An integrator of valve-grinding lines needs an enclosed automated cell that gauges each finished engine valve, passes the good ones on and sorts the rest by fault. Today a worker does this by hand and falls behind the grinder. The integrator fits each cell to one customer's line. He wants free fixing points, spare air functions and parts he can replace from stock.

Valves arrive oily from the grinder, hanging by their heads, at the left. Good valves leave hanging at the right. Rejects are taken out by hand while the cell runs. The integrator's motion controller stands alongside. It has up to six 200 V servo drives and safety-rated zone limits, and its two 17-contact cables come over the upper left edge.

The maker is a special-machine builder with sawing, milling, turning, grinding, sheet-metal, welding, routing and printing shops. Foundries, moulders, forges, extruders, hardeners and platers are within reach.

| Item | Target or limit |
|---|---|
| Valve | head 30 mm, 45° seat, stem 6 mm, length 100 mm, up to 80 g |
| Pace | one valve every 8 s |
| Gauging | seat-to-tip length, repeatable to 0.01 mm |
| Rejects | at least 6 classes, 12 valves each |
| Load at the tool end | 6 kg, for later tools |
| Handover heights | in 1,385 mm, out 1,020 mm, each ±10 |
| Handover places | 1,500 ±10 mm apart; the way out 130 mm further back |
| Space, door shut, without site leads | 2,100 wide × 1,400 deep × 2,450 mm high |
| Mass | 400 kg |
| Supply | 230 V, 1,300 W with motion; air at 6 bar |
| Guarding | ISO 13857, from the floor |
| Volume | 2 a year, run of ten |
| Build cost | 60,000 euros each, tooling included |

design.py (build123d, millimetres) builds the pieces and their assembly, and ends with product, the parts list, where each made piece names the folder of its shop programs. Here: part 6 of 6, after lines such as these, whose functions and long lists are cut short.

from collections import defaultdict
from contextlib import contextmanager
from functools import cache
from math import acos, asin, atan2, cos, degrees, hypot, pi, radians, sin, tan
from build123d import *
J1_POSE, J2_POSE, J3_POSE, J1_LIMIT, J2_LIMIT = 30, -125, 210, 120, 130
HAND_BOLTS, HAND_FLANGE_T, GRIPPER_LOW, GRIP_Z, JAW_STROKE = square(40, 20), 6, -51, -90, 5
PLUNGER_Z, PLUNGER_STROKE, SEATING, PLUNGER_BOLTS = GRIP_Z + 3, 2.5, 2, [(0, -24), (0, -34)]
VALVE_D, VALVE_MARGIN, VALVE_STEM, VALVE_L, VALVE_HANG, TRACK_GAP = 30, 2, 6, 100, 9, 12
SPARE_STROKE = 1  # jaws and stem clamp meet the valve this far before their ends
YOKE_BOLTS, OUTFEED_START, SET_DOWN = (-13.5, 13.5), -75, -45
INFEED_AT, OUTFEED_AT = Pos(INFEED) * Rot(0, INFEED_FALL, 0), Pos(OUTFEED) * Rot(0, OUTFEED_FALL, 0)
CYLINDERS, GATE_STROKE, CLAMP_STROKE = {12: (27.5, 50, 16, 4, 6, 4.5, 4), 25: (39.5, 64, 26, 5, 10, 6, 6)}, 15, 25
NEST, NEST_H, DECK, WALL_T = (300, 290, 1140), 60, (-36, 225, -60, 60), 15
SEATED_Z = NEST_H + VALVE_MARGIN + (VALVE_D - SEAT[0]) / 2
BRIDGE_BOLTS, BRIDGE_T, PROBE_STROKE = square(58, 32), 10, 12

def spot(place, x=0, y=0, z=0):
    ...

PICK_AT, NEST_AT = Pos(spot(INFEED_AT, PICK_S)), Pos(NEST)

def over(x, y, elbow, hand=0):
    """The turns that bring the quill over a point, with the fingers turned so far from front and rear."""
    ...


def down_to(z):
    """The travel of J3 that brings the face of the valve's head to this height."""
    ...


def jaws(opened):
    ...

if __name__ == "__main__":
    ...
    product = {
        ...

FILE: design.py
        "show": [
            {"move": {"J3": J3_POSE, "upper gate": GATE_STROKE}, "seconds": 0.4},
            {"move": {"J2": 190, **jaws(JAW_STROKE), "lower gate": -GATE_STROKE}, "seconds": 0.6},  # the arm stretches only toward a corner
            {"move": {**over(*spot(PICK_AT)[:2], 1), "lower gate": 0}, "seconds": 0.4},
            {"move": {**down_to(spot(PICK_AT)[2] + VALVE_HANG), "upper gate": 0}, "seconds": 0.3},
            {"move": jaws(SPARE_STROKE), "seconds": 0.2},
            {"move": {"J3": J3_POSE}, "seconds": 0.3},
            {"move": over(*NEST[:2], 1), "seconds": 0.4},
            {"move": down_to(NEST[2] + SEATED_Z), "seconds": 0.3},
            {"move": jaws(JAW_STROKE), "seconds": 0.15},
            {"move": {**down_to(NEST[2] + SEATED_Z - SEATING), "plunger": SEATING + PLUNGER_STROKE + GRIP_Z - PLUNGER_Z}, "seconds": 0.1},  # 14 N press the free valve into the cone
            {"move": {"clamp": CLAMP_STROKE - SPARE_STROKE}, "seconds": 0.3},
            {"move": {"probe": PROBE_STROKE / 2}, "seconds": 0.3},
            {"move": {**down_to(NEST[2] + SEATED_Z), "plunger": 0, "clamp": 0, "probe": 0}, "seconds": 0.3},
            {"move": jaws(SPARE_STROKE), "seconds": 0.15},
            {"move": {"J3": J3_POSE}, "seconds": 0.3},
            {"move": {"J1": 0, "J2": 60}, "seconds": 0.6},
            {"move": over(*spot(OUTFEED_AT, SET_DOWN)[:2], -1), "seconds": 0.5},
            {"move": down_to(spot(OUTFEED_AT, SET_DOWN)[2] + VALVE_HANG + 2), "seconds": 0.4},
            {"move": jaws(JAW_STROKE), "seconds": 0.2},
        ],
        "spec": {"grams": 350000, "volts": 230, "watts": 1300},
    }
